**Hand-over after the visit: walking robot for research labs**

The customer is a start-up that sells research platforms to university labs. They want a full-size humanoid robot that walks on two legs, so that labs can try their own walking software without building a machine first. The first robots must reach paying labs within a year, then 50 a year. They expect to change details after each round of feedback and want a change in the next robot within a month.

What they need:

- Adult size: 1.5 to 1.9 m upright, and no more than 75 kg.
- All electric, with 29 powered axes: six in each leg, three in the waist, seven in each arm.
- 2 kg in each hand, also at arm's length.
- Standing on one leg, and rising from a squat with the knees bent 120°, with both loads.
- An hour on one charge at an average draw of 900 W. It must charge without being opened.
- The labs' software runs on board and needs a depth view ahead.
- A stop button that cuts the motors and leaves the computer running.

The hand is already chosen: five fingers, 0.54 kg, 24 to 48 V. It has four M3 threads on a 28 mm circle and a 12 mm spigot, 2 mm high.

It works indoors on dry, level floors. Every lab has a hoist with two hooks, and the robot hangs from it whenever it is off. It will fall now and then. A lab technician must be able to exchange a failed joint with hand tools, because the start-up has no service team yet.

They want to sell at about 100,000 dollars, so the parts bill matters as much as the performance.

The designer's answer:

## What the body has to hold up

I size the legs at the brief's limit: 75 kg plus two loads of 2 kg, 79 kg in all. The arms and waist use a mass budget of 4 kg an arm and 23 kg above the waist.

- **Squat, knees at 120°.** With the shin leaning 50° and the weight over the ankle, the knee is 370 × sin 50° = 283 mm ahead of it. Each knee needs 79 × 9.81 / 2 × 0.283 = 110 N m.
- **One bent leg.** With the shin leaning 27°, the arm is 168 mm: 79 × 9.81 × 0.168 = 130 N m. I double that for landing: 260 N m.
- **Load at arm's length.** It hangs 260 + 234 + 51 + 33 + 80 = 658 mm from the shoulder: 12.9 N m, plus about 10 for the arm.

## Where the heavy motors sit

| Choice | Taken | Rejected | Why |
|---|---|---|---|
| Knee drive | top of the thigh, with a link | on the knee axis | at 420 mm from the hip instead of 143, its swing inertia is (420/143)² = 8.6 times as large |
| Knee gearing | planetary, 7:1 | strain wave, 50:1, as at hip roll | that drive peaks at 160 N m, and landing takes 260 |
| Ankle | two drives on the shin, with rods | one drive for each axis | a gearbox peaks at 50 N m and push-off needs 81; two share it |
| Joint units | own housings round bought motors and gear sets | complete bought actuators | a supplier's margin on 29 units in each robot works against the price |
| Covers | printed nylon | moulded | a mould for each shape can't pay at 50 to 100 a year, and slows changes |

The 29 axes use seven drive types with five motor sizes. Hip yaw borrows the waist's motor half, and the ankle borrows the arm's.

The hip pitch axes dip outward by 35°. Pitch therefore also rolls and turns the thigh, and the other two hip axes must take that back.

## Torque, axis by axis

| Axis | Load, N m | Drive, rated / peak | Source |
|---|---|---|---|
| Knee | 110 squatting, 260 landing | 100 / 340 | motor 15 / 50, × 7 |
| Hip pitch | 43 squatting | 100 / 340 | the same |
| Hip roll, one leg | below 79 × 9.81 × 0.145 = 112 | 51 / 160 | size 25 gear sets the limit |
| Hip yaw | 79 × 9.81 / 2 × 0.035 × sin 70° = 13 squatting, as the foot stands 35 mm inside the hip; up to 112 × sin 23° = 44 on one bent leg | 33 / 105 | size 20 gear |
| Waist pitch, deep bow | 23 × 9.81 × 0.26 = 59; about 72 with both loads hanging down | 33 / 110 | size 20 gear |
| Ankle pitch, push-off | 69 × 9.81 × 0.12 = 81 at 65 kg with both loads; 93 at the limit | 26 / 92 | two drives |
| Shoulder | 23 | 31 / 65 | size 17 gear at 100:1; the driver holds the peak |
| Elbow | 7.8 from the load, about 12 in all | 31 / 65 | the same |
| Wrist pitch | 3.2 from the load, about 4.3 in all | 5 / 11 | size 11 gear sets the limit |

At 50:1 the wrist motor would give 5 N m before friction, with nothing to spare, so the wrists get 100:1.

The arm drives get 100:1 too. At 50:1 they would be rated 19 N m, 4 short of what the shoulder needs to hold the load at arm's length. At 100:1 the motor gives about 2 × 19 = 38, and the gear set is rated 31. The drivers hold the peak at 65 to spare gears and screws. Shoulder yaw and elbow could do with 50:1, but they share the set, so that two kinds can't be mixed up on the bench. The price is half the speed, 230° a second.

Crossed roller bearings carry the outputs of all drives except the ankles, whose bought gear heads have their own. The whole leg tilts the bearings at hip roll and yaw, so these are 50 × 80 × 13 mm.

## The knee link

Crank, link and shin form a parallelogram with 50 mm levers, so the knee gets the drive's full torque. The link's effective arm shrinks to 17 mm at 137°: 340 / 0.017 = 20 kN. The link is 20 × 16 mm and bows 11 mm. That gives 20,000 / 320 = 63 MPa direct and 20,000 × 11 / 1,067 = 206 MPa in bending. Aluminium 7075 yields at about 500 MPa, so it takes the sum of 269 MPa. A landing with the knee at 50° brings 260 / 0.048 = 5.4 kN, or 73 MPa, below its fatigue strength of about 160. The crank is steel, in one piece with its 17 mm pin.

In the planetary stage, 18, 45 and 108 teeth give 1 + 108/18 = 7. Each planet pin carries 340 / 3 / 0.0252 = 4.5 kN, so both of its ends are held, one in the carrier and one in a ring. Their seats must agree within a position of 0.013 mm.

## Making fifty a year without moulds

| Pieces | Material | Process and what it asks |
|---|---|---|
| Joint brackets, thighs, shins, pelvis | aluminium 7075-T6 | milled, some anodised black; filleted inner corners |
| Drive noses and outputs | aluminium 7075-T6 | turned, milled |
| Barrels, motor housings, end shields | aluminium 6061-T6 | turned, drilled or milled |
| Torso plates and decks, neck, feet | aluminium 6061-T6 | milled |
| Suns, planets | steel 16MnCr5 | hobbed, case-hardened, ground |
| Ring gears | steel 42CrMo4 | turned, broached; teeth open at the end |
| Knee cranks, long ankle rods, ankle crosses | steel 42CrMo4 | milled |
| Knee shafts, link and ankle pins | hardened shafting | cut, ends ground |
| Covers, guards, drive caps | PA12 | nylon powder printing; walls 1.5 mm and up |
| Clamp discs | stainless 304; 450 HB steel at hip roll and yaw | laser-cut |
| Cable tubes | stainless 304 | sawn |
| Soles | natural rubber | laser-cut, glued |

The long ankle rod is steel because it bows round the lower drive and is bent by its load. The short one is straight and can be aluminium.

Motors, strain wave sets, ankle gear heads, bearings, encoder magnets, computer, camera, battery and hands are bought.

## Power, cables and the stop

The hand takes 48 V at most. Eleven lithium cells in series reach 46 V when full; twelve would reach 50. Five rows in parallel give 1,150 Wh.

Each hip pitch and knee drive has its own AWG12 feed and 30 A fuse, 1,200 W at 40 V. These feeds run outside the frames in braid, with slack at the joints. In the arms, supply and network pass through a tube in each drive.

The stop button's contact holds the main switch closed. The computer is fed ahead of that switch, so it stays on. The hoist holds the robot when it is off, so no drive has a brake. Two M8 lifting eyes stand on the top deck.

While anyone is within the robot's fall, it stays on the hoist with the slings just slack, so that a stop drops it into them. The handbook makes this a rule. A drop test must prove the eyes first, and is still to be done.

## Building it, and changing a joint

Each drive is closed and calibrated on the bench. The pelvis comes first, then legs, waist, torso and arms; most cables and the covers go on last. All drives but shoulder yaw sit on spigots, with a pin in each face so that they fit one way only. Two pieces can also go on half a turn out, as they have a second pin hole for the other arm: the elbow link on the elbow drive, and the shoulder roll bracket on the shoulder yaw drive. Both must be marked.

A cable threaded through a drive must lose its plug housing before the drive comes out. A shoulder pitch drive also needs its torso side plate off, and a hip pitch drive its drum out of the pelvis.

## Check against the brief

- **Height:** met, 70 + 370 + 420 + 276 + 557 = 1,693 mm.
- **Mass:** met on paper. 62 kg is the design figure, the estimate is nearer 65, and the first robot will be weighed.
- **29 electric axes:** met.
- **2 kg in each hand:** met, also as a lasting load at arm's length, with 23 N m against 31 rated at the shoulder. With both arms out ahead, an upright torso would put 2 × 23 = 46 N m on waist pitch, against 33 rated. To hold them for long, the torso must lean back 15°, which leaves 46 − 72 × sin 15° = 27.
- **One leg:** missed as a lasting stance. Hip roll needs up to 112 N m against 51 rated, so it can hold this only for short spells.
- **Squat:** met, 137° of knee travel. Rising briefly exceeds the rated torque at the weight limit.
- **One hour:** met, 1,150 / 900 = 1.28 h. The real draw is to be tested.
- **Charging closed:** met, through a window in the top deck.
- **On-board software and depth view:** met, with a computer on the back and a camera behind the visor.
- **Stop button:** cutting the motors with the computer left on is met. Stopping a free-standing robot safely is missed: without brakes it can fall onto whoever pressed the button.
- **Hand:** bolt circle, spigot and pack voltage fit. Whether braking legs lift the supply above 48 V is to be tested; if they do, the power board needs a braking resistor.
- **Hoist:** met for hanging, with an eye for each hook, rated 140 kg each against 79 kg in all. The drop into the slings is to be tested.
- **Joint exchange and falls:** to be tested.
- **First robots within a year, changes within a month:** to be tested; no piece waits for a mould.
- **Price:** not costed; the parts bill must be worked out before release. Shared motor halves, own drive housings and processes without moulds serve it.

Trade-offs I accept: the waist in a bow, knee and hip yaw on one bent leg, and the ankle at push-off also work above their ratings, so software must watch motor heat and the gears' average load. At the full 75 kg with both loads, push-off would need 93 N m, just above the ankle's peak of 92. This stays open until the first robot is weighed: above 74 kg, the 40 mm ankle cranks must become shorter. The feet have no force sensor. The planet pin seats leave the shop little tolerance, so every plate is measured. The large drivers' copper at 28 A is still to be tested.

Next, as the model that follows has neither of these changes; both hold up its release:

1. **Stop:** add a radio stop that opens the same switch from beyond the robot's fall. Work out the receiver's place, its supply ahead of that switch, and its contact in line with the button's, which must also open when the radio link is lost.
2. **Hip roll:** fit a gear set rated for at least 112 N m. The motor's 1.35 × 50 = 68 N m also falls short, so work out a higher ratio or a larger motor, and its cost in speed, mass and room.

design.py (build123d, millimetres) builds the pieces and their assembly, and ends with product, the parts list, where each made piece names the folder of its shop programs. Its other words: bodies: what moves as one, the first standing still; joins: how the copies of a body hold; joints: a tree, each at 0 in the pose drawn; loops: pins that close a linkage; couples: gears, screws, belts and cables; order: each copy with the way it comes from, and how far; show: about six seconds of the product at work; yearly: how many are made in a year; spec: the ratings, loads, sizes and flows of such a product; drives: what moves each axis; tools: tool points with their payload; balances: it walks, flies, swims or balances; harnesses: wires and cables with their ends, holds and runs, cut to length; tolerances: datums, sizes and fits that matter, by piece. Part 1 of 5:

FILE: design.py
"""Adult-size electric biped with 29 axes and two hands. x is forward, y to its left, z up."""

import math
from bisect import bisect
from dataclasses import dataclass, replace
from functools import cache
from itertools import accumulate

from build123d import *


# ---------------------------------------------------------------- skeleton (left side, legs straight, arms hanging)
HIP_Y = 145  # hip centre from the middle
HIP_CANT = 35  # the hip pitch axis points outward and down
HIP_OUT, HIP_DROP, HIP_AHEAD = 75, 20, 10  # hip centre from the pitch drive's output: along its axis, under it, and ahead of it
HIP_ROLL_BACK = 64  # roll drive's output behind the hip centre
HIP_YAW_DOWN = 51  # yaw drive's output under the hip centre
THIGH, SHIN, ANKLE_Z = 420, 370, 70
LEG_Y = -35  # plane of knee, shin and foot, from the hip centre
KNEE_DRIVE, KNEE_DRIVE_Y = (-10, -143), -33  # its axis (x, z) and its output face
KNEE_CRANK, KNEE_LEVER_ANGLE = 50, 21  # parallelogram; the lever lies behind the shin's axis
ANKLE_DRIVES = ((5, -98), (0, -172))  # upper and lower (x, z), from the knee
ANKLE_DRIVE_Y = 33  # output faces: the upper one outward, the lower one inward
ANKLE_CRANK, ANKLE_CRANK_DIPS = 40, (-2, 6)
FOOT_BALL = (42, 30, -6)  # rod ends on the foot, from the ankle
WAIST_ROLL = (-93, 0, 124)  # output face, from the middle between the hips
WAIST_X, WAIST_PITCH_Y, WAIST_PITCH_UP, WAIST_YAW_UP = 10, 50, 83, 69
SHOULDER = (0, 208, 256)  # from the waist yaw output
SHOULDER_CANT = 10  # the pitch axis points outward and up
SHOULDER_OUT, SHOULDER_ROLL_X, SHOULDER_YAW_DOWN = 58, 42, 50
UPPER_ARM, ELBOW_Y = 260, 38
TWIST_DOWN, FOREARM, WRIST_STEP, HAND_DOWN = 148, 234, 51, 33
WRIST_FACE = 32  # output faces of wrist pitch and roll from the forearm's axis

# ---------------------------------------------------------------- the pose as it stands
THIGH_LEAN, SHIN_LEAN = 23, 27
ARM_POSE = {"shoulder pitch": 0, "shoulder roll": 9, "shoulder yaw": 0, "elbow": -3, "forearm twist": 0, "wrist pitch": 0, "wrist roll": 0}

# ---------------------------------------------------------------- axes: range from straight, rated and peak N m, degrees a second
# Peak is what motor and gearing give for a second or two. The speed is without load, on a full pack; the drivers hold their supply current to what the wiring below states.
# The ranges are the controller's limits. The torso stops a shoulder's inward roll before its limit, and one leg stops the other
# The motors of shoulder and elbow could give twice the peak stated, at which their drivers hold them
AXES = {
    "hip pitch": ((-120, 120), 100, 340, 860), "hip roll": ((-42, 90), 51, 160, 460), "hip yaw": ((-45, 45), 33, 105, 460),
    "knee": ((0, 137), 100, 340, 860), "ankle pitch": ((-57, 20), 26, 92, 1150), "ankle roll": ((-20, 20), 19, 66, 1150),
    "waist roll": ((-16, 16), 33, 110, 460), "waist pitch": ((-38, 78), 33, 110, 460), "waist yaw": ((-47, 47), 33, 110, 460),
    "shoulder pitch": ((-207, 117), 31, 65, 230), "shoulder roll": ((-36, 160), 31, 65, 230), "shoulder yaw": ((-148, 148), 31, 65, 230),
    "elbow": ((-143, 12), 31, 65, 230), "forearm twist": ((-153, 153), 5, 11, 460),
    "wrist pitch": ((-55, 55), 5, 11, 460), "wrist roll": ((-55, 55), 5, 11, 460),
}

# ---------------------------------------------------------------- screws, by thread
# All screws go in with medium threadlocker, and the cap screws are class 12.9; neither is listed
PITCH = {2: 0.4, 2.5: 0.45, 3: 0.5, 4: 0.7, 5: 0.8, 6: 1, 8: 1.25, 10: 1.5}
CLEAR = {2: 2.4, 2.5: 2.9, 3: 3.4, 4: 4.5, 5: 5.5, 6: 6.6}
COUNTERBORE = {2: 4.2, 2.5: 5.2, 3: 6.2, 4: 7.6, 5: 9.2, 6: 10.6}
CAP_HEAD = {2: (3.8, 1.5), 2.5: (4.5, 2), 3: (5.5, 2.5), 4: (7, 3), 5: (8.5, 4), 6: (10, 5)}  # ISO 4762: head, key
BUTTON_HEAD = {2.5: (4.7, 1.5, 1.5), 3: (5.7, 1.65, 2), 4: (7.6, 2.2, 2.5), 6: (10.5, 3.3, 4)}  # ISO 7380: head, height, key
LENGTHS = (4, 5, 6, 8, 10, 12, 14, 16, 20, 25, 30, 35, 40, 45, 50)
LEAD_IN = 0.3  # chamfer on seats and spigots
DOWEL, DOWEL_TIGHT, DOWEL_LOOSE = (6, 12), 5.98, 6.03  # the pin and its two reamed holes
CLOCK_PIN, CLOCK_TIGHT, CLOCK_LOOSE = (3, 8), 2.98, 3.03  # one in each output and each mounting face, so that link and drive fit one way only
TORQUE_PIN, TORQUE_PIN_HOLE = (CLOCK_PIN[0], 12), 3.2  # carries a strain wave gear's torque beside the screws; its hole in the clamp disc
CLOCKING = {  # where the mounting face's pin lies in each ring; a piece that serves both sides has a hole for each
    "hip pitch": (78, 282), "hip roll": (345,), "hip yaw": (57, 123), "knee": (213,), "ankle": ((270,), (180,)), "waist roll": (225,), "waist pitch": (105,), "waist yaw": (15,),
    "shoulder pitch": (255, 285), "shoulder roll": (45,), "elbow": (45, 135), "forearm twist": (15, 165), "wrist pitch": (195, 345), "wrist roll": (285,),
}
CLAMP_GAP = 0.15  # the seats of an output bearing are this much shorter than its rings, so that the screws clamp them
CABLE_HOLE = 9
TIE_MOUNT = (12.5, 3.5)  # side, height
EDGE = 0.2  # chamfer on bought rings
SLIP, WIDE_SLIP = 0.04, 0.16  # play of a spigot or a bonded seat, and of the leg drive's wide spigots
PRESS, LIGHT_PRESS = 0.04, 0.01  # interference of drawn cups and rod ends, and of rolling bearings that lie on a shoulder
FLOAT, WAVE_WASHER = 0.02, 0.5  # play round the outer rings of a small rotor's bearings, and the fitted height of the spring behind the rear one


# ---------------------------------------------------------------- drives
@dataclass(frozen=True)
class Motor:
    """Frameless motor with the rear half of its drive. Depths count from the front of the motor housing."""
    od: float
    stack: float
    gap_d: float  # stator's bore
    bore: float  # rotor's bore
    winding: float  # end winding on each side
    wall: float  # housing's front wall
    body: float  # housing's diameter over the stator
    bearing: tuple  # bore, outside, width
    tube: tuple  # cable tube: outside, wall
    board: str
    torque: tuple  # rated, peak N m
    grams: tuple  # stator, rotor

    @property
    def stack_front(self):
        return self.wall + self.winding + 0.7

    @property
    def stack_back(self):
        return self.stack_front + self.stack

    @property
    def rear(self):  # front of the rear bearing
        return self.stack_back + 1 - WAVE_WASHER * (self.od < 100)

    @property
    def web(self):  # front of the end shield
        return self.stack_back + self.winding + 1

    @property
    def floor(self):  # back of the end shield's web
        return self.stack_back + self.bearing[2] + 2 + max(self.winding - 4, 0)

    @property
    def seat(self):  # where the driver board lies
        return self.floor + BOARD_GAP


@dataclass(frozen=True)
class Wave:
    """Strain wave cup set with a hollow wave generator and a circular spline as wide as the drive."""
    size: int
    pitch_d: float
    width: float
    cup: float  # from the boss to the circular spline
    boss: tuple  # diameter, bore, thickness
    screws: tuple  # thread, circle, count
    rated: float
    grams: tuple  # circular spline, flexspline, wave generator
    ratio: int = 50
    pinned: bool = False  # torque pins in the cup's boss and in the circular spline


@dataclass(frozen=True)
class Drive:
    """A joint module. Depths count back from its output face."""
    name: str
    od: float
    face: float  # mounting face
    spigot: float
    mount: tuple  # thread, circle, count
    flange: float
    pilot: float
    output: tuple  # thread, circle, count
    bearing: tuple  # crossed rollers: bore, outside, width
    motor: Motor
    wave: Wave = None
    tie: tuple = None  # screws that close the drive: thread, length, counterbore
    gear_length: float = 0
    inset: float = 0  # the output bearing behind the mounting face
    disc: float = 2.5  # thickness of the clamp disc
    head: tuple = None  # a nose that is wider than the gearing: diameter, then thread and length of its own screws
    ties: tuple = None  # circle and count of the screws that close such a drive
    motor_of: str = None  # the drive whose motor half it shares

    @property
    def nose(self):
        return self.head[0] if self.head else self.od

    @property
    def blind(self):  # the output's screws lie inside the bearing's bore
        return self.output[1] < self.bearing[0]

    @property
    def race(self):  # front of the output bearing
        return self.face + self.inset

    @property
    def cup_face(self):
        return self.race + self.bearing[2] + self.disc

    @property
    def joint(self):  # where gearing and motor housing meet
        return self.cup_face + self.wave.cup + self.wave.width if self.wave else self.gear_length

    @property
    def ring(self):  # outer radius of the bracket ring that carries it
        return self.nose / 2 + 1


@dataclass(frozen=True)
class Board:
    """Round driver board with a socket in and a socket out, side by side toward +x."""
    d: float
    hole: float
    screw: float
    screw_y: float
    mouth: float  # x of the sockets' mouths
    socket_y: float
    socket: tuple  # depth, width, height
    plug: str
    phase_x: float  # pads of the motor's leads
    phase_pitch: float
    phase_hole: float
    branch: str = None  # a smaller second socket, behind a fuse of its own
    feed: float = None  # x of the pins of an XT60 inlet between the two sockets, which then lie behind a fuse

    @property
    def phase_holes(self):  # places, diameter
        return [(self.phase_x, k * self.phase_pitch) for k in (1, 0, -1)], self.phase_hole


BOARD_GAP, BOARD_THICK, SPIGOT_HIGH, PILOT_HIGH, CAP_WALL = 4.5, 1.6, 2, 2, 1.5
HEAD_FLANGE, BLIND_THREAD = 11, 13  # length of a barrel's flange behind a wide nose, and of the screws' hold in a blind output
# The rotor's encoder ring has 20 poles, so its field dies out within a few mm; the output's two-pole ring lies well inside it. By cable tube
ROTOR_RINGS, OUTPUT_RINGS = {6: (25, 29), 8: (32, 37)}, {6: 13, 8: 16}
ROTOR_RING, OUTPUT_RING = (0.3, 0.9, 2.2), (1.3, 2.8)  # above the end shield's floor: steel web, magnet, its face; magnet, its face
BUSH_WALL, BUSH_LIP, TUBE_SEAT = 1, 1.4, 10  # nylon mouth on the cable tube, and the tube's length in the output
SOCKET_PEG = (3, 4.6)  # Micro-Fit 3.0 header: its peg, and how far that lies behind the mouth
BOARDS = {
    "Wrist driver": Board(41, 9, 2, 17.2, 16.5, 4.9, (5.5, 8.3, 4.3), "JST GH 4", -17, 2.2, 0.9),
    "Arm driver": Board(54, 11, 2.5, 23, 22.5, 5.8, (13.5, 10.2, 7.4), "Micro-Fit 2x2", -21, 3.2, 1.3),
    "Waist driver": Board(64, 11, 2.5, 28, 26, 7.3, (13.5, 13.2, 7.4), "Micro-Fit 2x3", -25, 3.2, 1.5),
    "Leg driver": Board(96, 11, 2.5, 44, 40, 16.5, (13.5, 13.2, 7.4), "Micro-Fit 2x3", -37, 4.6, 2.9, feed=29),
}
BOARDS["End driver"] = replace(BOARDS["Arm driver"], branch="JST GH 4")  # elbow and lower ankle
MOTOR_38 = Motor(38, 7, 25, 18, 2.5, 6.5, 43, (10, 15, 4), (6, 0.5), "Wrist driver", (0.1, 0.32), (38, 12))  # wrists
MOTOR_50 = Motor(50, 14, 35, 26, 3.5, 7.5, 56, (12, 21, 5), (8, 0.75), "Arm driver", (0.5, 1.75), (112, 40))  # shoulders, elbows and ankles
MOTOR_60 = Motor(60, 15, 42, 33, 3.5, 7.5, 66, (12, 21, 5), (8, 0.75), "Waist driver", (0.85, 2.95), (170, 55))  # waist and hip yaw
MOTOR_80 = Motor(80, 14, 57, 47, 3.5, 9, 86, (12, 21, 5), (8, 0.75), "Waist driver", (1.35, 4.5), (270, 80))  # hip roll
MOTOR_130 = Motor(136, 22, 111, 102, 5, 14.3, 142, (17, 26, 5), (8, 0.75), "Leg driver", (15, 50), (930, 225))  # hip pitch and knee
WAVE_11 = Wave(11, 27.9, 5, 17, (19, 9, 2.2), (2.5, 14, 6), 5, (45, 10, 13), 100)
WAVE_17 = Wave(17, 43.2, 6.5, 21.4, (27.2, 11, 3.6), (4, 19, 6), 31, (80, 30, 42), 100, pinned=True)
WAVE_20 = Wave(20, 50.8, 7.5, 21.3, (32, 16, 4.3), (4, 24, 8), 33, (145, 56, 80), pinned=True)
WAVE_25 = Wave(25, 63.5, 10, 21.8, (40, 20, 5.3), (5, 30, 8), 51, (230, 84, 125))
WRIST = Drive("Wrist drive", 48, 6, 35, (2.5, 42, 6), 31, 15, (2.5, 26, 6), (20, 36, 8), MOTOR_38, WAVE_11, (2, 35, 2.1), inset=1, disc=1.5)
ARM = Drive("Arm drive", 62, 7, 45, (3, 54, 6), 37, 18, (3, 31, 6), (25, 41, 8), MOTOR_50, WAVE_17, (3, 40, 3.4))
WAIST = Drive("Waist drive", 76, 9, 59, (4, 67, 6), 48, 20, (5, 40, 6), (30, 55, 10), MOTOR_60, WAVE_20, (3, 40, 6.3))
# The whole leg tilts the bearings of hip roll and hip yaw: 50 x 80 x 13 bears 670 N m at rest, against 376 from the peaks of pitch and roll together.
ROLL = Drive("Roll drive", 89, 11, 77, (5, 89.5, 6), 71, 24, (6, 62, 6), (50, 80, 13), MOTOR_80, WAVE_25, (4, 30, 24.5), inset=2, head=(99, 4, 16), ties=(79, 6))
YAW = Drive("Yaw drive", 76, 9, 77, (4, 88, 8), 58, 20, (6, 40, 6), (50, 80, 13), MOTOR_60, WAVE_20, (3, 30, 21.3), inset=2, head=(96, 3, 16), ties=WAIST.mount[1:], motor_of=WAIST.name)
LEG = Drive("Leg drive", 142, 9, 95, (5, 122, 8), 84, 30, (6, 74, 8), (60, 90, 13), MOTOR_130, gear_length=11)
ANKLE = Drive("Ankle drive", 62, 7, 45, (3, 54, 8), 37, 18, (3, 31, 6), (25, 41, 8), MOTOR_50, tie=(3, 25, 5), gear_length=32, ties=(54, 4), motor_of=ARM.name)
ANKLE_RATIO = 30
MODULE, SUN_TEETH, PLANET_TEETH, RING_TEETH, PLANETS, BACKLASH = 0.8, 18, 45, 108, 3, 0.06  # 7 to 1
PLANET_CIRCLE = MODULE * (SUN_TEETH + PLANET_TEETH)
GEAR_FRONT, GEAR_WIDTH = 28.5, 15
CARRIER_D, CARRIER_THICK, CARRIER_SCREWS = 70, 6, (6, 42, 6)
CARRIER_DOWELS, KEEPER_THICK = (DOWEL[0], 48, 3), 4
PLANET_PIN, PLANET_BEARING = (10, 26), (10, 14, 15)
PLANET_PIN_POSITION = 0.013  # zone of the pins' fine-bored seats in carrier and carrier ring
RING_GEAR_D, RING_FLANGE_D, RING_SCREWS = 96, 109, (4, 103, 8)
SUN_JOURNAL, SUN_HEXAGON, SUN_BEARING = 12, 11, (12, 21, 5)
SHAFT_FLAT = 0.45  # the flat on a rotor shaft, as a share of the diameter from its axis
BELL_WEB, BELL_THICK = 50, 3
GEAR_COVER, GEAR_COVER_AT, GEAR_END = (13, 92, 1), 48.4, 49.4  # closes the grease room: hole, diameter, thickness; its seat; the ring gear's end
PLANET_WASHER, SUN_LEAD_IN = (18, 0.4), 0.8
STATOR_BOND, STATOR_KEY, STATOR_KEY_ANGLES = 0.2, (4, 5), (0, 120, 240)  # the wide stator's play for elastic potting, and the set screws in its keyways
LEG_CAP_LOBES, LEG_CAP_SCREWS = (128, 8, 3.6), (3, 124, 6)  # the cap's scalloped flange: diameter, radius of a lobe, thickness
STAR_LOBE = 33.5  # the ankle caps' six lobes reach this radius
CAP_HOLES = {"Leg": 24, "Ankle": 11}
HEAT_PLATES = {"Leg": (62, 44, -8), "Ankle": (27, 25, -7)}  # oval: length, width, x of its middle

# ---------------------------------------------------------------- pelvis
DRUM_D, DRUM_BORE, DRUM_DEEP = 155, 148, 44  # cup round each hip pitch drive
LUG_X, LUG_WIDE, LUG_SCREWS = 84, 40, ((-11, -13), (11, -13), (-11, -35), (11, -35))
LUG_DOWELS = ((-14, -24), (14, -24))
STRAP_THICK = 8
FRONT_STRAP = ((0, 28, 30), (45, 26, 20), (82, 42, 8), (106, 77, 6), (71, 102, 6), (40, 72, 25), (0, 66, 40))  # half outline: y, z, radius
BACK_STRAP = ((0, 52, 40), (80, 40, 8), (106, 77, 6), (44, 118, 20), (38, 163, 36), (0, 163, 0))
GUARD_WALL, GUARD_LIP = 4, 5
CABLE_COVER_SCREWS = ((8.5, -22), (-8.5, -22))
HIP_PITCH_PLATE, HIP_ROLL_PLATE, WAIST_PLATE, ARM_PLATE, WRIST_PLATE = 12, 12, 12, 8, 5
WAIST_ROLL_PLATE, SHOULDER_PLATE = 13, 10
ROOT_FILLETS, SMALL_FILLET = {5: 3.2, 8: 5.5, 10: 5.5, 12: 5.5, 13: 7.5}, 5.2  # inside the angle brackets, by plate

# ---------------------------------------------------------------- thigh, from the hip centre: x, z, radius
THIGH_OUTLINE = ((36, -54, 4), (80, -131, 40), (53, -230, 150), (30, -385, 60), (28, -447, 27), (-27, -447, 27), (-23, -330, 120), (-57, -205, 12),
                 (-108, -147, 74), (-40, -67, 12), (-30, -54, 3))
THIGH_RIB = ((29, -63, 7), (62, -143, 30), (39.4, -223, 7), (16, -391, 3))  # back of the front wall
THIGH_WINDOWS = (((24, -238, 7), (15, -305, 7), (-9, -305, 7), (-33, -238, 7)), ((12, -322, 7), (4, -385, 7), (-12, -385, 7), (-9, -322, 7)))  # under the guards
THIGH_OPENING = (-140, -40, -186, -76)  # x and z from, to: the knee drive's pocket is open to the rear
THIGH_OUTER, THIGH_INNER, THIGH_TOP_OUTER, THIGH_TOP, THIGH_BOSS = -2, -62, 26, 12, 50
KNEE_HALF, KNEE_WASHER, CHEEK_THICK, CHEEK_BOSS = 20, 1, 10, 29
CHEEK = ((40, -318, 5), (30, -385, 60), (28, -447, 27), (-27, -447, 27), (-24, -372, 20), (14, -318, 8))
CHEEK_SCREWS = ((31.5, -328), (27.7, -355), (23.8, -382))
KNEE_SHAFT, KNEE_BEARING = 15, (15, 21, 16)
# At the knee's peak the link carries 7 kN as it stands and 20 kN shut. Its full-complement cups bear 33 kN at rest, and it buckles at 60.
LINK_BEARING, LINK_THICK, LINK_WIDE, LINK_EYE, LINK_BOW = (20, 26, 16), 16, 20, 18, 11
CRANK_PIN, LINK_PIN_DEEP, CRANK_HOLES = 17, 24, (10.5, 48, 8)  # the pin that is part of the steel crank; the other pin's length in the shin
KNEE_CRANK_THICK, LINK_GAP, KNEE_PLAY = 9, 0.25, 0.2
KNEE_SEAT, LINK_PIN_SEAT = 15.02, 19.96  # the shaft slides in, the pin is pressed in
END_WASHER = (26, 2.5, 4)  # on shaft and pins: diameter, thickness, screw
CHEEK_DOWELS = ((29.6, -341.5), (25.7, -368.5))
OUTER_GUARD = ((60, -200, 6), (31, -385, 60), (29, -450, 29), (-30, -450, 29), (-22, -330, 120), (-55, -216, 6), (0, -228, 70), (39, -200, 6))
OUTER_GUARD_HOLES = (((34, -230, 13),), ((14, -268, 18), (14, -325, 9)), ((-28, -258, 8), (-18, -304, 6)), ((-15, -328, 4), (-14, -356, 4)))
OUTER_GUARD_SCREWS = ((-40, -229), (6, -229), (21, -358), (-18, -378))
OUTER_GUARD_HIGH = 13
INNER_GUARD = ((51, -86, 8), (78, -131, 40), (51.5, -230, 150), (39, -314, 6), (12, -314, 6), (-22, -358, 8), (-54, -290, 60), (-89, -145, 70), (-50, -84, 35))
INNER_GUARD_HOLES = (((32, -118, 11),), ((-6, -104, 7),), ((-34, -106, 5),), ((34, -160, 11), (29, -185, 9)), ((20, -232, 11),), ((10, -275, 11), (2, -305, 7)),
                     ((-20, -135, 12), (-32, -180, 12)), ((-28, -232, 10), (-24, -250, 8)), ((-32, -282, 8),), ((-70, -150, 5),), ((-28, -312, 5),))
INNER_GUARD_SCREWS = ((50, -97), (66, -147), (36.5, -290))
INNER_GUARD_RIBS = (((12, -92), (4, -210)), ((4, -210), (-16, -325)), ((-64, -208), (48, -208)), ((-50, -104), (-66, -185)))
INNER_GUARD_HIGH, COVER_WALL = 9, 2.5

# ---------------------------------------------------------------- shin, from the knee
SHIN_SIDE = ((22, 24, 22), (-22, 24, 22), (-22, -26, 12), (-35, -41, 12), (-30, -72, 15), (-34, -110, 30), (-27, -136, 15), (-42, -180, 32),
             (-14, -232, 50), (-13, -384, 13), (14, -384, 13), (12, -300, 200), (41, -176, 30), (33, -136, 15), (48, -88, 32), (22, -52, 25))
SHIN_FRONT = ((20, 30, 0), (-20, 30, 0), (-20, -128, 7), (-32, -138, 3), (-32, -208, 8), (-13, -250, 40), (-13, -300, 40), (-22, -330, 15),
              (-22, -390, 0), (22, -390, 0), (22, -330, 15), (13, -300, 40), (13, -250, 40), (20, -208, 20), (20, -142, 7), (32, -133, 3), (32, -62, 6), (20, -46, 10))
SHIN_RELIEF = ((-60, 40, 0), (-16, 40, 0), (-16, -13, 12), (2, -30, 10), (2, -56, 7), (60, -56, 0), (60, -134, 0), (-60, -134, 0))  # room for the knee link
SHIN_FOLD = ((44, 0), (-52, -103), (-52, 0))  # room for the thigh with the knee shut
SHIN_POCKET = ((22, -214, 4), (-16, -214, 4), (-7, -240, 30), (-7, -312, 4), (6, -312, 4), (7, -290, 60))
SHIN_WEB, FORK_GAP, FORK_HALF, FORK_DEEP = 5, 27, 22, 38
ANKLE_CRANK_THICK, ROD_THICK, ROD_WIDE, ROD_EYE = 8, 6, (15, 13), 13  # the long rod is bent by its load, and is of steel
ROD_BOW = ((27, 35, 18), (125, 42, 40), (177, 0, 45))  # long rod's middle line: along, aside, radius
BALL_D, BALL_WIDE, BALL_RING, BALL_SCREW, BALL_BOSS = 16, 12, 20, 6, 11  # wide-angle spherical bearing, its screw, and its seat on the foot
CRANK_BOSS, CRANK_BOSS_HIGH = 12, 6  # the bearing's seat on an ankle crank, which holds the rod clear of crank, drives and thigh guard

# ---------------------------------------------------------------- ankle and foot, from the ankle
CROSS = (40, 24.8, 16)
ANKLE_PIN, ANKLE_PIN_SEAT, PIN_PROUD = 25, 7.97, 3  # plain hard pins, pressed half their length into the cross; they stand proud of fork and lugs
# flanged composite bush
ANKLE_BORE = 8  # shaft diameter
ANKLE_OD = 10  # housing bore
ANKLE_L = 9.5  # length in all, flange included
ANKLE_FLANGE = 15  # flange diameter
ANKLE_WALL = 1.0  # wall and flange thickness
ANKLE_CH = 0.6  # length of the 20 degree lead-in outside
BUSH_SEAT = ANKLE_OD + 0.01  # H7
ANKLE_BASE = (-34, 52, 25, -36, -29)  # back, front, half width, underside, top
ANKLE_EAR, ANKLE_ROOT = (7, 11), 2.6  # an ear's half width and its inner face; fillet at the foot of ears and lugs
ANKLE_SCREWS = ((-12, 16), (-12, -16), (12, 16), (12, -16))
FOOT_PLAN = ((-68, -32, 28), (110, -42, 200), (177, -36, 34), (177, 36, 34), (110, 42, 200), (-68, 32, 28))
FOOT_SIDE = ((-75, -64, 0), (185, -64, 0), (185, -54, 0), (105, -51, 80), (58, -36, 15), (-37, -36, 8), (-52, -47, 20), (-75, -48, 0))
FOOT_POCKETS = ((-58, -24, 20, 8), (24, 66, 27, 12), (72, 116, 31, 9), (122, 164, 27, 6))  # from, to, half width, depth
FOOT_WINDOWS, FOOT_NOTCHES = (-26, 0, 26, 46), range(-30, 131, 16)  # in the sides under the ankle, and along the edge over the sole
SOLE_THICK = 6
ANKLE_ENCODER, ANKLE_MAGNET, ENCODER_SCREWS = (25, 9), (6, 1.5), ((7.2, 7.2), (-7.2, -7.2))  # over the outer and the rear pin, which carry the magnets

# ---------------------------------------------------------------- torso, from the waist yaw output
TORSO_LEAN, TORSO_FOOT, SIDE_THICK = 7, (62, 24), 6  # the side plates lean outward from their lower inner edge (y, z)
TORSO_SIDE = ((-40, 0, 12), (52, 0, 12), (92, 90, 60), (100, 200, 60), (78, 270, 12), (-56, 270, 8), (-58, 50, 40))  # x, up the plate, radius
TORSO_HOLES = ((-20, 42, 26), (32, 42, 26), (-36, 108, 20), (6, 112, 20), (56, 116, 34), (-18, 146, 22), (24, 152, 16), (66, 172, 28), (64, 224, 22))
BASE_X, BASE_HALF, BASE_UP, BASE_SCREWS = (-42, 50), 44, 8, (-30, -12, 6, 24, 42)
SHELF_X, SHELF_UP, SHELF_SCREWS = (-60, 76), 83, (-42, 12, 62)
TOP_X, TOP_UP, TOP_SCREWS = (-60, 76), 264, (-44, -10, 24, 58)
DECK_THICK = 8
BATTERY = (-58, 108, 86)  # back, front, width; 55 cells of size 21700 lie across it in 8 staggered rows of 7, beside their protection board; with the chest cover off it slides out to the front
BATTERY_SCREWS = ((-42, 30), (-42, -30), (56, 30), (56, -30))
SHOULDER_SOCKET, SHOULDER_FLANGE, SHOULDER_SCREW = (70, 64), 74, 29.5
TRAY_THICK, TRAY_LOW, TRAY_SCREW_Y = 3, 34, (62, 82)
COMPUTER, COMPUTER_Z, COMPUTER_SCREW = (28, 116, 110), 207, 47
POWER_BOARD, POWER_Z, POWER_SCREWS, STANDOFF = (100, 84), 86, (45, 37), 6
POWER_BRANCHES = {"WAIST": ("Micro-Fit 2x3", -17, -1, 8), "ARM_L": ("Micro-Fit 2x2", -33, 1, 5), "ARM_R": ("Micro-Fit 2x2", 33, 1, 5)}  # socket, its place, lower or upper edge, fuse
POWER_NETWORK = {"LEG_L": -33, "LEG_R": 33}  # sockets of the legs' network, on the lower edge
POWER_FEEDS, FEED_PADS, FEED_AMPS = {"HIP_L": -24, "HIP_R": 24, "KNEE_L": -39, "KNEE_R": 39}, (2.9, 7, -18), 30  # wire pads for each large drive; hole, pitch, height
POWER_INLET, POWER_LINK, POWER_STOP, MAIN_AMPS, CHAIN_AMPS, TIP_AMPS = 4, -4, 20, 40, 8, 1
XT60_PINS, XT90_PINS = (2.7, 7.2), (3.8, 10.9, 24.5)  # hole, pitch, from the edge
BACK_COVER = ((28, -92, -30, 56, 4), (60, -98, -26, 66, 4.5), (140, -101, -24, 76, 5), (240, -101, -24, 81, 5), (275, -96, -28, 80, 4.5), (290, -78, -42, 74, 4))  # z, x from, to, half width, fullness
CHEST_COVER = ((34, 10, 78, 46, 3), (70, 16, 106, 58, 3.5), (110, 20, 124, 68, 4), (200, 20, 130, 79, 4), (260, 20, 124, 81, 4), (284, 24, 116, 80, 4), (296, 40, 96, 70, 4))
DISPLAY, DISPLAY_Z = (7, 76, 104), 190
EYE_AT, STOP_AT = (-10, 72), (-42, -62)  # lifting eyes and stop button
EYE_SHANK, STOP_PANEL = 13, 3.5  # the deck is thinned under the stop button
BATTERY_PANEL = 54  # x of the pack's on-off button and charging socket, under a window in the top deck
NECK_HALF, NECK_SCREWS = 14, ((-20, 0), (0, 0), (20, 0))

# ---------------------------------------------------------------- head, in the torso's coordinates
NECK = ((30, 0, 0), (22, 18, 15), (56, 140, 25), (128, 160, 6), (128, 202, 4), (70, 202, 10), (20, 215, 14), (4, 190, 14), (14, 140, 40), (-24, 14, 15), (-30, 0, 0))  # x, above the top deck
NECK_HOLES = ((2, 32, 17), (17, 84, 15), (34, 136, 15), (58, 176, 26))
HEAD = ((362, 104, 140, 18, 2.6), (380, 66, 152, 39, 2.6), (410, 30, 158, 54, 2.6), (440, -4, 161, 63, 2.5), (465, -29, 162, 67, 2.4), (490, -37, 159, 68, 2.3),
        (515, -30, 148, 63, 2.2), (535, -12, 130, 52, 2.1), (550, 16, 102, 33, 2), (557, 44, 72, 11, 2))
HEAD_WALL = 2.5
FACE_SIDE = ((104, 350), (200, 350), (200, 570), (88, 570), (62, 424))
SKULL_SIDE = ((61.5, 424), (87.5, 570), (-60, 570), (-60, 452), (10, 446))
FACE_OPENINGS = (((-52, 462, 5), (52, 462, 5), (52, 484, 5), (-52, 484, 5)), ((-26, 498, 6), (26, 498, 6), (18, 532, 10), (-18, 532, 10)),
                 ((-22, 388, 4), (22, 388, 4), (36, 424, 4), (-36, 424, 4)), ((-16, 436, 4), (16, 436, 4), (16, 450, 4), (-16, 450, 4)))  # y, z
CHEEK_OPENINGS = (((104, 402, 4), (126, 398, 4), (128, 440, 4), (108, 440, 4)), ((98, 496, 4), (122, 494, 4), (104, 526, 4)))  # x, z
VISOR_RIM, VISOR_PROUD = ((112, 456, 8), (200, 456), (200, 490), (112, 490, 8)), 2.5  # the raised band round the visor slot: x, z
EAR, EAR_D, EAR_Y = (23, 479), 44, 71
FACE_SCREWS, SKULL_SCREWS = ((82, 452), (102, 455)), ((22, 466), (24, 492))
CAMERA, CAMERA_Z = (22, 64, 22), 473

# ---------------------------------------------------------------- arm
SLEEVE_D, SLEEVE_END_D, SLEEVE_END, SLEEVE_FLOOR = 59.5, 52, 214, 8  # upper arm tube; its end from the shoulder
SLEEVE_SCREWS = (4, 36, 4)
COLLAR_D, COLLAR_SCREW, COLLAR_SCREW_Z, COLLAR_ANGLES = 68, (4, 10), 4.4, range(45, 360, 90)  # the tube's top, screwed round the yaw motor's front wall
TWIST_RING = (WRIST.face - TWIST_DOWN, 1 - TWIST_DOWN)
ELBOW_LINK = ((46, 24, 0), (38, 24, 0), (38, -54, 7), (25, -72, 5), (25, TWIST_RING[0], 0), (-27, TWIST_RING[0], 0), (-27, TWIST_RING[1], 0), (32, TWIST_RING[1], 0),
              (32, -76, 7), (46, -57, 7))  # y, z from the elbow
FOREARM_GUARD = ((-206, -37, 37, 37.5, 3.3), (-180, -38.5, 38.5, 39, 2.8), (-145, -38.5, 38.5, 39, 2.3), (-116, -37.5, 37.5, 38, 2), (-99, -37, 37, 37, 2))
ELBOW_GUARD = ((-98, -37, 37, 37, 2), (-70, -39, 37, 38, 2.2), (-40, -41, 37, 39, 2.6), (-12, -41, 37, 39, 3))
ELBOW_GUARD_SIDE = ((8, -100), (8, -76, 5), (-20, -76, 6), (-20, -32, 8), (-34, -14, 6), (-50, -14), (-50, -100))  # x, z
ELBOW_GUARD_WINDOW, ELBOW_GUARD_SCREWS, ELBOW_GUARD_SEAT = ((0, -44, 13), (0, -72, 11)), ((0, -84), (0, -92.5)), 32
FOREARM_SCREWS, FOREARM_WALL, FOREARM_RIB = (-166, -194), 2, 33
PALM = ((-100, -41, 41, 11, 4), (-80, -43, 43, 15, 4), (-50, -41, 41, 18, 3.5), (-28, -31, 31, 19, 2.6), (-14, -19, 19, 18.5, 2))  # from the hand's flange
HAND_FLANGE, HAND_SCREWS = 38, (3, 28, 4)
FINGER_X, KNUCKLE_Z, FINGER_WIDE = (-31, -10.5, 10.5, 31), -98, 17
FINGER = ((0, 0, 9), (-42, -4, 8), (-54, 27, 6.5))  # curled: y, z, radius at knuckle, middle joint and tip
THUMB_AT = (48, -6, -42)
THUMB = ((0, 0, 10), (30, -30, 10), (36, -72, 7))  # x, z, radius


# ================================================================ sketches and features
VIEWS = {"x": Plane.YZ, "y": Plane.XZ, "z": Plane.XY}  # sketches are in (y, z), (x, z) and (x, y)
WAYS = {"x": Vector(1, 0, 0), "y": Vector(0, 1, 0), "z": Vector(0, 0, 1)}


def polar(radius, angle, centre=(0, 0)):
    return centre[0] + radius * math.cos(math.radians(angle)), centre[1] + radius * math.sin(math.radians(angle))


def bolt_circle(pattern, centre=(0, 0), half_step=True):
    """The places of a pattern (thread, circle, count); none lies toward +x unless half_step is off."""
    _, circle, count = pattern
    return [polar(circle / 2, 360 / count * (k + 0.5 * half_step), centre) for k in range(count)]


def outline(*corners):
    """A polygon of (u, v) or (u, v, corner radius). Radii that don't fit on a side shrink until they do."""
    spots = [Vector(*c[:2]) for c in corners]
    count = len(spots)
    ways = [(spots[(k + 1) % count] - spots[k]) for k in range(count)]
    turns = [math.radians(ways[k - 1].get_angle(ways[k])) for k in range(count)]
    wanted = [(c[2] if len(c) > 2 else 0) * math.tan(t / 2) for c, t in zip(corners, turns)]
    room = [min(1, ways[k].length / max(wanted[k] + wanted[(k + 1) % count], 1e-9)) for k in range(count)]
    legs = [wanted[k] * min(room[k - 1], room[k]) for k in range(count)]
    edges = []
    for k in range(count):
        before, after = ways[k - 1].normalized(), ways[k].normalized()
        start, end = spots[k] + after * legs[k], spots[(k + 1) % count] - after * legs[(k + 1) % count]
        if legs[k] > 1e-4:
            edges.append(Edge.make_tangent_arc(spots[k] - before * legs[k], before, start))
        if (end - start).length > 1e-4:
            edges.append(Edge.make_line(start, end))
    return Face(Wire(edges))


def disc(diameter, centre=(0, 0)):
    return Pos(*centre) * Face(Wire.make_circle(diameter / 2))


def box(u0, u1, v0, v1, radius=0):
    return outline((u0, v0, radius), (u1, v0, radius), (u1, v1, radius), (u0, v1, radius))


def belt(*wheels):
    """The outline of a belt round wheels (u, v, radius); a radius of 0 is a corner, and wheels inside the belt are passed over."""
    if len(wheels) == 1:
        return disc(2 * wheels[0][2], wheels[0][:2])
    touched = [max(wheels, key=lambda w: Vector(*w[:2]).dot(Vector(*polar(1, k + 0.5))) + w[2]) for k in range(360)]
    wheels = [w for k, w in enumerate(touched) if w != touched[k - 1]]
    pairs = list(zip(wheels, wheels[1:] + wheels[:1]))
    normals = [math.degrees(math.atan2(b[1] - a[1], b[0] - a[0]) - math.acos((a[2] - b[2]) / math.dist(a[:2], b[:2]))) for a, b in pairs]
    edges = []
    for k, (a, b) in enumerate(pairs):
        if a[2]:
            wrap = (normals[k] - normals[k - 1]) % 360
            edges.append(Edge.make_three_point_arc(*(polar(a[2], normals[k - 1] + wrap * f, a) for f in (0, 0.5, 1))))
        edges.append(Edge.make_line(polar(a[2], normals[k], a), polar(b[2], normals[k], b)))
    return Face(Wire(edges))


def both_halves(half):
    """A symmetric outline from its half at u >= 0, which starts and ends on the middle."""
    return outline(*half, *((-u, v, r) for u, v, r in half[-2:0:-1]))


def prism(view, face, start, end):
    plane, way = (VIEWS[view], WAYS[view]) if isinstance(view, str) else (view, view.z_dir)
    return Solid.extrude(Pos(way * start) * (plane * face), way * (end - start))


def pad(view, face, start, end, mode=Mode.ADD):
    """Extrudes a sketch between two depths along "x", "y", "z" or a plane's normal."""
    plane, way = (VIEWS[view], WAYS[view]) if isinstance(view, str) else (view, view.z_dir)
    faces = face if isinstance(face, list) else [face]
    extrude([Pos(way * min(start, end)) * (plane * f) for f in faces], abs(end - start), dir=way, mode=mode)


def pocket(view, face, start, end):
    pad(view, face, start, end, Mode.SUBTRACT)


def trim(view, face):
    """Keeps what lies inside the sketch, seen along the view."""
    pad(view, face, -700, 700, Mode.INTERSECT)


def holes(view, places, diameter, start, end):
    pocket(view, [disc(diameter, p) for p in places], start, end)


def lead_in(view, places, diameter, mouth, far):
    """Chamfers the mouths of holes that run toward far."""
    way = WAYS[view] * math.copysign(1, far - mouth)
    mouths = [Plane(VIEWS[view].from_local_coords((*p, 0)) + WAYS[view] * mouth, z_dir=way) for p in places]
    add([Solid.make_cone(diameter / 2 + LEAD_IN, diameter / 2 - LEAD_IN, 2 * LEAD_IN, plane) for plane in mouths], mode=Mode.SUBTRACT)


def bored(view, places, diameter, mouth, far):
    """Seats with a lead-in."""
    holes(view, places, diameter, mouth, far)
    lead_in(view, places, diameter, mouth, far)


def tapped(view, places, thread, mouth, tip):
    """Blind holes for screws that end at tip: threaded 2 pitches further, and drilled 2 more."""
    step = math.copysign(2 * PITCH[thread], tip - mouth)
    holes(view, places, thread, mouth, tip + step)
    holes(view, places, round(thread - PITCH[thread], 2), mouth, tip + 2 * step)


def counterbored(view, places, thread, head_side, far_side, beyond=0):
    """Holes for cap screws whose heads lie just under the face. beyond: how far a rib or fillet may rise from that face."""
    way = math.copysign(1, far_side - head_side)
    holes(view, places, CLEAR[thread], head_side, far_side)
    holes(view, places, COUNTERBORE[thread], head_side - way * beyond, head_side + way * sunk(thread))


def sunk(thread):
    return thread + 0.2


def turned(*corners, mode=Mode.ADD):
    """Revolves a section of (diameter, z) or (diameter, z, chamfer) about z."""
    spots = [Vector(c[0] / 2, 0, c[1]) for c in corners]
    points = []
    for k, (corner, spot) in enumerate(zip(corners, spots)):
        beside = (spots[k - 1], spots[(k + 1) % len(spots)])
        points += [spot + (other - spot).normalized() * corner[2] for other in beside] if len(corner) > 2 else [spot]
    revolve(Face(Wire.make_polygon(points)), Axis.Z, mode=mode)


def ring(bore, outside, start, end, *edge):
    with BuildPart() as part:
        turned((bore, start, *edge), (outside, start, *edge), (outside, end, *edge), (bore, end, *edge))
    return part.part


def hexagon(across):
    return outline(*(polar(across / math.sqrt(3), 60 * k) for k in range(6)))


def gear(teeth, tip, root, thinner):
    """Involute teeth of 20 degrees, the first on the x axis; tip and root in modules from the pitch circle."""
    pitch = MODULE * teeth / 2
    base, outer, inner = pitch * math.cos(math.radians(20)), pitch + tip * MODULE, pitch - root * MODULE
    involute = lambda r: math.tan(math.acos(base / r)) - math.acos(base / r)
    half = lambda r: math.degrees((math.pi * MODULE / 2 - thinner) / (2 * pitch) + involute(pitch) - involute(max(r, base)))
    low = max(inner, base)
    radii, edges = (low, (2 * low + outer) / 3, outer), []
    for k in range(teeth):
        middle = 360 * k / teeth
        for side in (-1, 1):
            edges.append(Edge.make_three_point_arc(*(polar(r, middle + side * half(r)) for r in radii)))
            if low > inner:
                edges.append(Edge.make_line(*(polar(r, middle + side * half(r)) for r in (inner, low))))
        edges.append(Edge.make_line(polar(outer, middle - half(outer)), polar(outer, middle + half(outer))))
        edges.append(Edge.make_line(polar(inner, middle + half(inner)), polar(inner, middle + 360 / teeth - half(inner))))
    return Face(Wire.combine(edges)[0])


def section(z, x0, x1, half, fullness):
    """A closed curve at height z, x0 to x1 long and half wide to each side; fullness 2 is an ellipse, 6 nearly square."""
    power = lambda v: math.copysign(abs(v) ** (2 / fullness), v)
    fine = [Vector((x0 + x1) / 2 - (x1 - x0) / 2 * power(math.cos(k * math.pi / 400)), half * power(round(math.sin(k * math.pi / 400), 12)), z) for k in range(801)]
    run = [0, *accumulate((b - a).length for a, b in zip(fine, fine[1:]))]
    spots = [(bisect(run, s := run[-1] * k / 28) - 1, s) for k in range(28)]
    points = [fine[i] + (fine[i + 1] - fine[i]) * ((s - run[i]) / (run[i + 1] - run[i])) for i, s in spots]
    return Wire([Edge.make_spline(points, periodic=True, parameters=list(range(29)))])


@cache
def skin(rows, wall=0.0, closed=True):
    """A smooth solid through rows (z, x from, x to, half width, fullness). With wall: the room inside it."""
    if wall:
        near = [(rows[max(k - 1, 0)], rows[min(k + 1, len(rows) - 1)]) for k in range(len(rows))]
        inset = [[wall * min(math.hypot(1, (b[i] - a[i]) / (b[0] - a[0])), 2.6) for i in (1, 2, 3)] for a, b in near]
        lift = [wall if closed else -1, *[0] * (len(rows) - 2), -wall if closed else 1]
        rows = [(r[0] + up, r[1] + d[0], r[2] - d[1], r[3] - d[2], r[4]) for r, d, up in zip(rows, inset, lift)]
    steps = [math.hypot(b[0] - a[0], max(abs(v - u) for u, v in zip(a[1:4], b[1:4]))) for a, b in zip(rows, rows[1:])]
    rates = [[(v - u) / h for u, v in zip(a, b)] for a, b, h in zip(rows, rows[1:], steps)]
    slopes = [rates[0], *([2 * p * q / (p + q) if p * q > 0 else 0 for p, q in zip(a, b)] for a, b in zip(rates, rates[1:])), rates[-1]]
    sections, count = [], 18
    for i in range(count):  # even steps, so that the loft doesn't bulge
        s, k = i * sum(steps) / (count - 1), 0
        while k < len(steps) - 1 and s > steps[k]:
            s, k = s - steps[k], k + 1
        t, h = s / steps[k], steps[k]
        sections.append(section(*((1 + 2 * t) * (1 - t) ** 2 * a + t * (1 - t) ** 2 * h * p + t * t * (3 - 2 * t) * b + t * t * (t - 1) * h * q
                                  for a, b, p, q in zip(rows[k], rows[k + 1], slopes[k], slopes[k + 1]))))
    return Solid.make_loft(sections)


def right_hand(left):
    with BuildPart() as part:
        add(left.mirror(Plane.XZ))
    return part.part


# ================================================================ standard parts
def cap_screw(thread, length):
    head, key = CAP_HEAD[thread]
    with BuildPart() as screw:
        turned((0, -length), (thread, -length), (thread, 0), (head, 0), (head, thread), (0, thread))
        pocket("z", hexagon(key), thread * 0.45, thread)
    return screw.part


def button_screw(thread, length):
    head, high, key = BUTTON_HEAD[thread]
    with BuildPart() as screw:
        turned((0, -length), (thread, -length), (thread, 0), (head, 0), (head, high * 0.25), (head * 0.55, high), (0, high))
        pocket("z", hexagon(key), high * 0.3, high)
    return screw.part


def countersunk_screw(thread, length):
    with BuildPart() as screw:
        turned((0, -length), (thread, -length), (thread, -0.62 * thread), (2.24 * thread, 0), (0, 0))
        pocket("z", hexagon(thread * 2 / 3), -0.4 * thread, 0)
    return screw.part


def set_screw(thread, length):
    with BuildPart() as screw:
        turned((0, -length), (thread, -length), (thread, 0), (0, 0))
        pocket("z", hexagon(thread / 2), -length / 2, 0)
    return screw.part


def dowel_pin(diameter, length):
    with BuildPart() as part:
        turned((0, 0), (diameter, 0, LEAD_IN), (diameter, length, LEAD_IN), (0, length))
    return part.part


def wave_washer(bearing):
    """Drawn flat, at its fitted height."""
    bore, outside, _ = bearing
    return ring((bore + outside) / 2, outside - 0.2, 0, WAVE_WASHER)


def inner_ring(bearing, share=0.32):
    bore, outside, width = bearing
    return ring(bore, bore + (outside - bore) * share, 0, width, EDGE)


def outer_ring(bearing, share=0.32):
    """Outer ring with the rolling elements and their seals, which lie a little below the faces."""
    bore, outside, width = bearing
    inner, shoulder = bore + (outside - bore) * share + 0.1, outside - (outside - bore) * share
    with BuildPart() as part:
        turned((outside, 0, EDGE), (outside, width, EDGE), (shoulder, width), (shoulder, width - 0.3), (inner, width - 0.3), (inner, 0.3), (shoulder, 0.3), (shoulder, 0))
    return part.part


def needle_bearing(bearing):
    """A drawn cup is oversize until it is pressed into its bore."""
    return ring(bearing[0] + SLIP, bearing[1] + PRESS, 0, bearing[2], LEAD_IN)


def seats(bearing):
    """Journal, housing bore and width for a rolling bearing."""
    bore, outside, width = bearing
    return bore + LIGHT_PRESS * (0.8 if bore < 10 else 1), outside - LIGHT_PRESS, width


# ================================================================ pieces of the drives; z runs from the output toward the cap
RIM_ANGLES = (0, 120, 240)  # screws through cap, motor housing and end shield
NOSE_ANGLES = range(30, 360, 60)  # screws round the leg drive's housing


def radial(angle, z):
    """A plane whose normal points outward from the z axis."""
    return Plane((0, 0, z), x_dir=(0, 0, 1), z_dir=(*polar(1, angle), 0))


def rim_screw(motor):
    """Thread and depth of the screws round the cap."""
    return (2.5 if motor.od < 40 else 3), motor.seat - 3.2


def tie_places(drive):
    return bolt_circle((0, *(drive.ties or drive.mount[1:])), half_step=drive is ROLL)


def nose_places(drive):
    """The screws through the nose lie between its mounting holes."""
    return bolt_circle(drive.mount, half_step=False)


def clock_places(drive):
    """Holes for the pin of the mounting face, opposite the sockets: one for a left and one for a right joint."""
    aside = 45 if drive is ANKLE else 15 if drive.mount[2] == 6 else 12
    return [polar(drive.mount[1] / 2, 180 + side * aside) for side in (1, -1)]


def barrel_pins(drive):
    """Holes through a barrel, for the torque pin of the circular spline and that of a narrow nose."""
    return clock_places(WAIST if drive is YAW else drive)


def output_pin(drive):
    return drive.output[1] / 2, 0


def cup_pins(wave):
    """Two torque pins between the screws of the cup's boss."""
    return bolt_circle((0, wave.screws[1], 2), half_step=False)


def cup_screw_length(drive):
    thread = drive.wave.screws[0]
    return max(n for n in LENGTHS if n <= drive.wave.boss[2] + drive.disc + 2.1 * thread)


def tube_span(drive):
    back = drive.race + drive.bearing[2] + (5 if drive.wave else -SUN_BEARING[2] - 1)
    return 4 if drive is ANKLE else back - TUBE_SEAT, drive.joint + drive.motor.seat + BOARD_THICK


def nose(drive):
    """Seat of the output bearing, with the spigot and the tapped holes by which the drive is mounted."""
    _, seat, width = seats(drive.bearing)
    front, back, lip = drive.face - SPIGOT_HIGH, drive.race + width - 1.5 - CLAMP_GAP, max(drive.flange, drive.bearing[1] - 9) + 0.6
    edge = 1.2 if drive in (WAIST, YAW) else LEAD_IN  # clears the bracket's fillet
    thread, depth = (drive.head[1], sunk(drive.head[1])) if drive.head else drive.tie[::2]
    with BuildPart() as part:
        turned((lip, front), (drive.spigot - SLIP, front, LEAD_IN), (drive.spigot - SLIP, drive.face), (drive.nose, drive.face, edge),
               (drive.nose, back, LEAD_IN), (seat, back, LEAD_IN), (seat, drive.race), (lip, drive.race))
        holes("z", bolt_circle(drive.mount), drive.mount[0], drive.face, back)
        holes("z", nose_places(drive), CLEAR[thread], drive.face, back)
        holes("z", nose_places(drive), COUNTERBORE[thread], drive.face, drive.face + depth)
        holes("z", clock_places(drive), CLOCK_TIGHT, drive.face, back)
    return part.part

def barrel(drive):
    """Tube round the flexspline; it clamps the output bearing and centres the circular spline. A wide nose is screwed to its flange."""
    _, seat, width = drive.bearing
    clamp, back, room = drive.race + width, drive.joint - drive.wave.width, round(drive.wave.pitch_d) + 4
    front, (land, relief) = clamp - 1.5, (8, 3) if drive.head else (3, 1.5)
    with BuildPart() as part:
        neck = [(seat - land, clamp), (seat - land, clamp + relief), (room, clamp + relief)]
        flange = [(drive.od, front + HEAD_FLANGE), (drive.nose, front + HEAD_FLANGE, 1)] if drive.head else []
        turned((seat, front, LEAD_IN), (seat, clamp), *neck, (room, back, LEAD_IN), (drive.od, back, LEAD_IN), *flange, (drive.nose, front, LEAD_IN))
        holes("z", tie_places(drive), CLEAR[drive.tie[0]], 0, back)
        if drive.wave.pinned:
            holes("z", barrel_pins(drive), CLOCK_LOOSE, 0, back)
        if drive.head:
            _, thread, length = drive.head
            holes("z", tie_places(drive), COUNTERBORE[drive.tie[0]], 0, drive.face + drive.tie[2])
            tapped("z", nose_places(drive), thread, front, drive.face + sunk(thread) + length)
    return part.part


def output(drive):
    """Output flange with its journal in the crossed roller bearing. The cable tube is bonded in against a shoulder, whose funnel hides the tube's edge."""
    journal, _, width = seats(drive.bearing)
    (outside, wall), start, full = drive.motor.tube, tube_span(drive)[0], drive.race + width
    tube, throat, back, shoulder = outside + 0.03, outside - 2 * wall, full - CLAMP_GAP, drive.output[1] - max(drive.output[0], CLOCK_PIN[0]) - 0.8
    with BuildPart() as part:
        if drive.wave:  # pilot of the flexspline
            boss = drive.wave.boss[1] - FLOAT
            end = [(boss, back), (boss, full + 5, LEAD_IN), (tube, full + 5, LEAD_IN)]
        else:  # seat of the sun's bearing
            bore, seat = seats(SUN_BEARING)[1], full - SUN_BEARING[2]
            end = [(bore, back, LEAD_IN), (bore, seat), (bore - 3, seat), (bore - 3, seat - 1), (tube, seat - 1, LEAD_IN)]
        relief = [(drive.flange, drive.race)] if drive.blind else [(drive.flange, drive.face - 0.5), (shoulder, drive.face - 0.5), (shoulder, drive.race)]
        turned((tube, start), (throat, start), (throat, 5), (drive.pilot - 3, -PILOT_HIGH), (drive.pilot - SLIP, -PILOT_HIGH, LEAD_IN), (drive.pilot - SLIP, 0),
               (drive.flange, 0, LEAD_IN), *relief, (journal, drive.race), (journal, back, LEAD_IN), *end)
        if drive.blind:
            tapped("z", bolt_circle(drive.output), drive.output[0], 0, BLIND_THREAD)
        else:
            holes("z", bolt_circle(drive.output), drive.output[0], 0, drive.face)
        holes("z", [output_pin(drive)], CLOCK_TIGHT, 0, back)
        if drive.wave:
            tip = drive.cup_face + drive.wave.boss[2] - cup_screw_length(drive)
            tapped("z", bolt_circle(drive.wave.screws), drive.wave.screws[0], back, tip)
            if drive.wave.pinned:
                holes("z", cup_pins(drive.wave), CLOCK_TIGHT, back, full - TORQUE_PIN[1] / 2)
                holes("z", cup_pins(drive.wave), TORQUE_PIN[0] - 0.2, back, full - TORQUE_PIN[1] / 2 - 2)
        else:
            tapped("z", bolt_circle(CARRIER_SCREWS), CARRIER_SCREWS[0], back, full + CARRIER_THICK - 16)
            holes("z", bolt_circle(CARRIER_DOWELS), DOWEL_TIGHT, 0, back)
    return part.part


def clamp_disc(drive):
    """Lies between flexspline and output, and clamps the bearing's inner ring."""
    thick = drive.disc
    with BuildPart() as part:
        pad("z", disc(drive.bearing[0] + (7 if drive.head else 4)), 0, thick)
        holes("z", [(0, 0)], drive.wave.boss[1] + 0.3, 0, thick)
        holes("z", bolt_circle(drive.wave.screws), drive.wave.screws[0] + 0.2, 0, thick)
        if drive.wave.pinned:
            holes("z", cup_pins(drive.wave), TORQUE_PIN_HOLE, 0, thick)
    return part.part


def circular_spline(drive):
    wave, pilot = drive.wave, round(drive.wave.pitch_d) + 4 - SLIP
    with BuildPart() as part:  # the fine teeth are drawn smooth
        turned((wave.pitch_d, -1), (pilot, -1), (pilot, 0), (drive.od, 0), (drive.od, wave.width), (pilot, wave.width), (pilot, wave.width + 1), (wave.pitch_d, wave.width + 1))
        holes("z", tie_places(drive), CLEAR[drive.tie[0]], 0, wave.width)
        if wave.pinned:
            holes("z", barrel_pins(drive), CLOCK_TIGHT, 0, wave.width)
    return part.part


def flexspline(drive):
    wave = drive.wave
    (boss, bore, thick), outside, end = wave.boss, wave.pitch_d - 0.3, wave.cup + wave.width
    with BuildPart() as part:
        turned((bore, 0), (boss, 0), (boss, 0.3), (outside, 0.3, 1), (outside, end), (outside - 1.2, end), (outside - 1.2, 0.9, 0.7), (boss, 0.9), (boss, thick), (bore, thick))
        holes("z", bolt_circle(wave.screws), wave.screws[0] + 0.3, 0, thick)
        if wave.pinned:
            holes("z", cup_pins(wave), CLOCK_LOOSE, 0, thick)
    return part.part


def hub(shaft, outside, width):
    """A ring whose bore has the flat of a rotor shaft, on which it is bonded."""
    with BuildPart() as part:
        pad("z", disc(outside), 0, width)
        pocket("z", (disc(shaft + SLIP) & box(-shaft, SHAFT_FLAT * shaft + SLIP, -shaft, shaft)).face(), 0, width)
    return part.part


def wave_generator(drive):
    return hub(drive.motor.bearing[0], drive.wave.pitch_d - 1.7, drive.wave.width)


def tie_tip(drive):
    """How far the screws that close a drive reach into its motor housing."""
    return drive.face + drive.tie[2] + drive.tie[1] - drive.joint


def housing_flange(drive):
    return math.ceil(round(tie_tip(drive) + 4 * PITCH[drive.tie[0]] + 2, 2))


def motor_housing(drive):
    motor, thread, tip = drive.motor, drive.tie[0], tie_tip(drive)
    seat, width = motor.bearing[1] + FLOAT, motor.bearing[2]
    flange, recess = housing_flange(drive), round(drive.wave.pitch_d) + 4
    screw, at = rim_screw(motor)
    with BuildPart() as part:
        turned((recess, 0, LEAD_IN), (drive.od, 0, LEAD_IN), (drive.od, flange, 1), (motor.body, flange), (motor.body, motor.seat, LEAD_IN),
               (motor.od + 1, motor.seat, LEAD_IN), (motor.od + 1, motor.web), (motor.od, motor.web), (motor.od, motor.stack_front), (motor.od - 2, motor.stack_front),
               (motor.od - 2, motor.wall), (seat, motor.wall, LEAD_IN), (seat, motor.wall - width), (seat - 1.5, motor.wall - width), (seat - 1.5, 1.3), (recess, 1.3))
        tapped("z", tie_places(drive), thread, 0, tip)
        if drive is ARM:  # the ankle's gear head has four screws
            tapped("z", tie_places(ANKLE)[1::2], thread, 0, tip)
            for angle in COLLAR_ANGLES:  # for the upper arm
                tapped(radial(angle, COLLAR_SCREW_Z), [(0, 0)], COLLAR_SCREW[0], COLLAR_D / 2, COLLAR_D / 2 - COLLAR_SCREW[1])
        for angle in RIM_ANGLES:
            holes(radial(angle, at), [(0, 0)], screw + 0.2, motor.od / 2 - 1, motor.body)
    return part.part


def stator(motor):
    inner, outer, end = motor.gap_d + 1, motor.od - 3.5, motor.stack + motor.winding
    stack = motor.od - (STATOR_BOND if motor is MOTOR_130 else SLIP)
    with BuildPart() as part:
        turned((inner, -motor.winding), (outer, -motor.winding), (outer, 0), (stack, 0, EDGE), (stack, motor.stack, EDGE), (outer, motor.stack),
               (outer, end), (inner, end), (inner, motor.stack), (motor.gap_d, motor.stack), (motor.gap_d, 0), (inner, 0))
        if motor is MOTOR_130:
            half, floor = STATOR_KEY[0] / 2 + 0.05, motor.body / 2 - STATOR_KEY[1]
            pocket("z", [Rot(0, 0, angle) * box(floor, motor.od, -half, half) for angle in STATOR_KEY_ANGLES], -motor.winding, end)
    return part.part


def rotor(motor):
    return ring(motor.bore, motor.gap_d - 1, 0, motor.stack, EDGE)


def rotor_shaft(drive):
    motor = drive.motor
    journal = seats(motor.bearing)[0]
    bore, end, shoulder = motor.tube[0] + 0.5, motor.floor + ROTOR_RING[1], journal + 1.2
    with BuildPart() as part:
        turned((bore, -drive.wave.width), (journal, -drive.wave.width, LEAD_IN), (journal, motor.wall), (shoulder, motor.wall), (shoulder, motor.stack_front - 1.5),
               (motor.bore + 2, motor.stack_front - 1.5), (motor.bore + 2, motor.stack_front), (motor.bore - SLIP, motor.stack_front),
               (motor.bore - SLIP, motor.stack_back, LEAD_IN), (shoulder, motor.stack_back), (shoulder, motor.rear), (journal, motor.rear),
               (journal, end, LEAD_IN), (bore, end))
        pocket("z", box(SHAFT_FLAT * motor.bearing[0], journal, -journal, journal), -drive.wave.width, 0)
    return part.part


def end_shield(motor):
    """Carries the driver board, and the rear bearing, which floats against a wave washer. The motor's leads pass through its notch."""
    seat, width = motor.bearing[1] + FLOAT, motor.bearing[2] + WAVE_WASHER
    board, front = BOARDS[motor.board], motor.rear
    recess, (screw, at) = 2 * board.screw_y - 2 * board.screw, rim_screw(motor)
    with BuildPart() as part:
        turned((seat, front, LEAD_IN), (seat + 5, front), (seat + 5, motor.web), (motor.od + 1 - SLIP, motor.web, LEAD_IN), (motor.od + 1 - SLIP, motor.seat),
               (recess, motor.seat), (recess, motor.floor), (seat - 1.5, motor.floor), (seat - 1.5, front + width), (seat, front + width))
        half = 3.5 if motor.od < 40 else 6
        pocket("z", box(-motor.od, board.phase_x + 3.5, -half, half, 3), front, motor.seat)
        holes("z", [(0, board.screw_y), (0, -board.screw_y)], board.screw, front, motor.seat)
        for angle in RIM_ANGLES:
            tapped(radial(angle, at), [(0, 0)], screw, motor.od / 2 + 1, motor.body / 2 + CAP_WALL + 0.1 - rim_screw_length(motor))
    return part.part


def rim_screw_length(motor):
    return 6 if motor.od < 40 else 8


def cable_tube(drive):
    """Turns with the output: it takes the cable through the drive, and the output's angle back to the board."""
    outside, wall = drive.motor.tube
    start, end = tube_span(drive)
    return ring(outside - 2 * wall, outside, 0, end - start)


def cable_bush(motor):
    """Seats on the cable tube's end: a round mouth for the cable, and the stop of the output's magnet."""
    (tube, wall), end = motor.tube, BOARD_GAP + BOARD_THICK - OUTPUT_RING[1]
    bore, throat, outside, top = tube / 2 + 0.05, tube / 2 - wall, tube / 2 + BUSH_WALL, end + BUSH_LIP
    with BuildPart() as part:
        revolve(Plane.XZ * outline((bore, 0), (outside, 0), (outside, top, 0.4), (throat, top, 1), (throat, end), (bore, end)), Axis.Z)
    return part.part
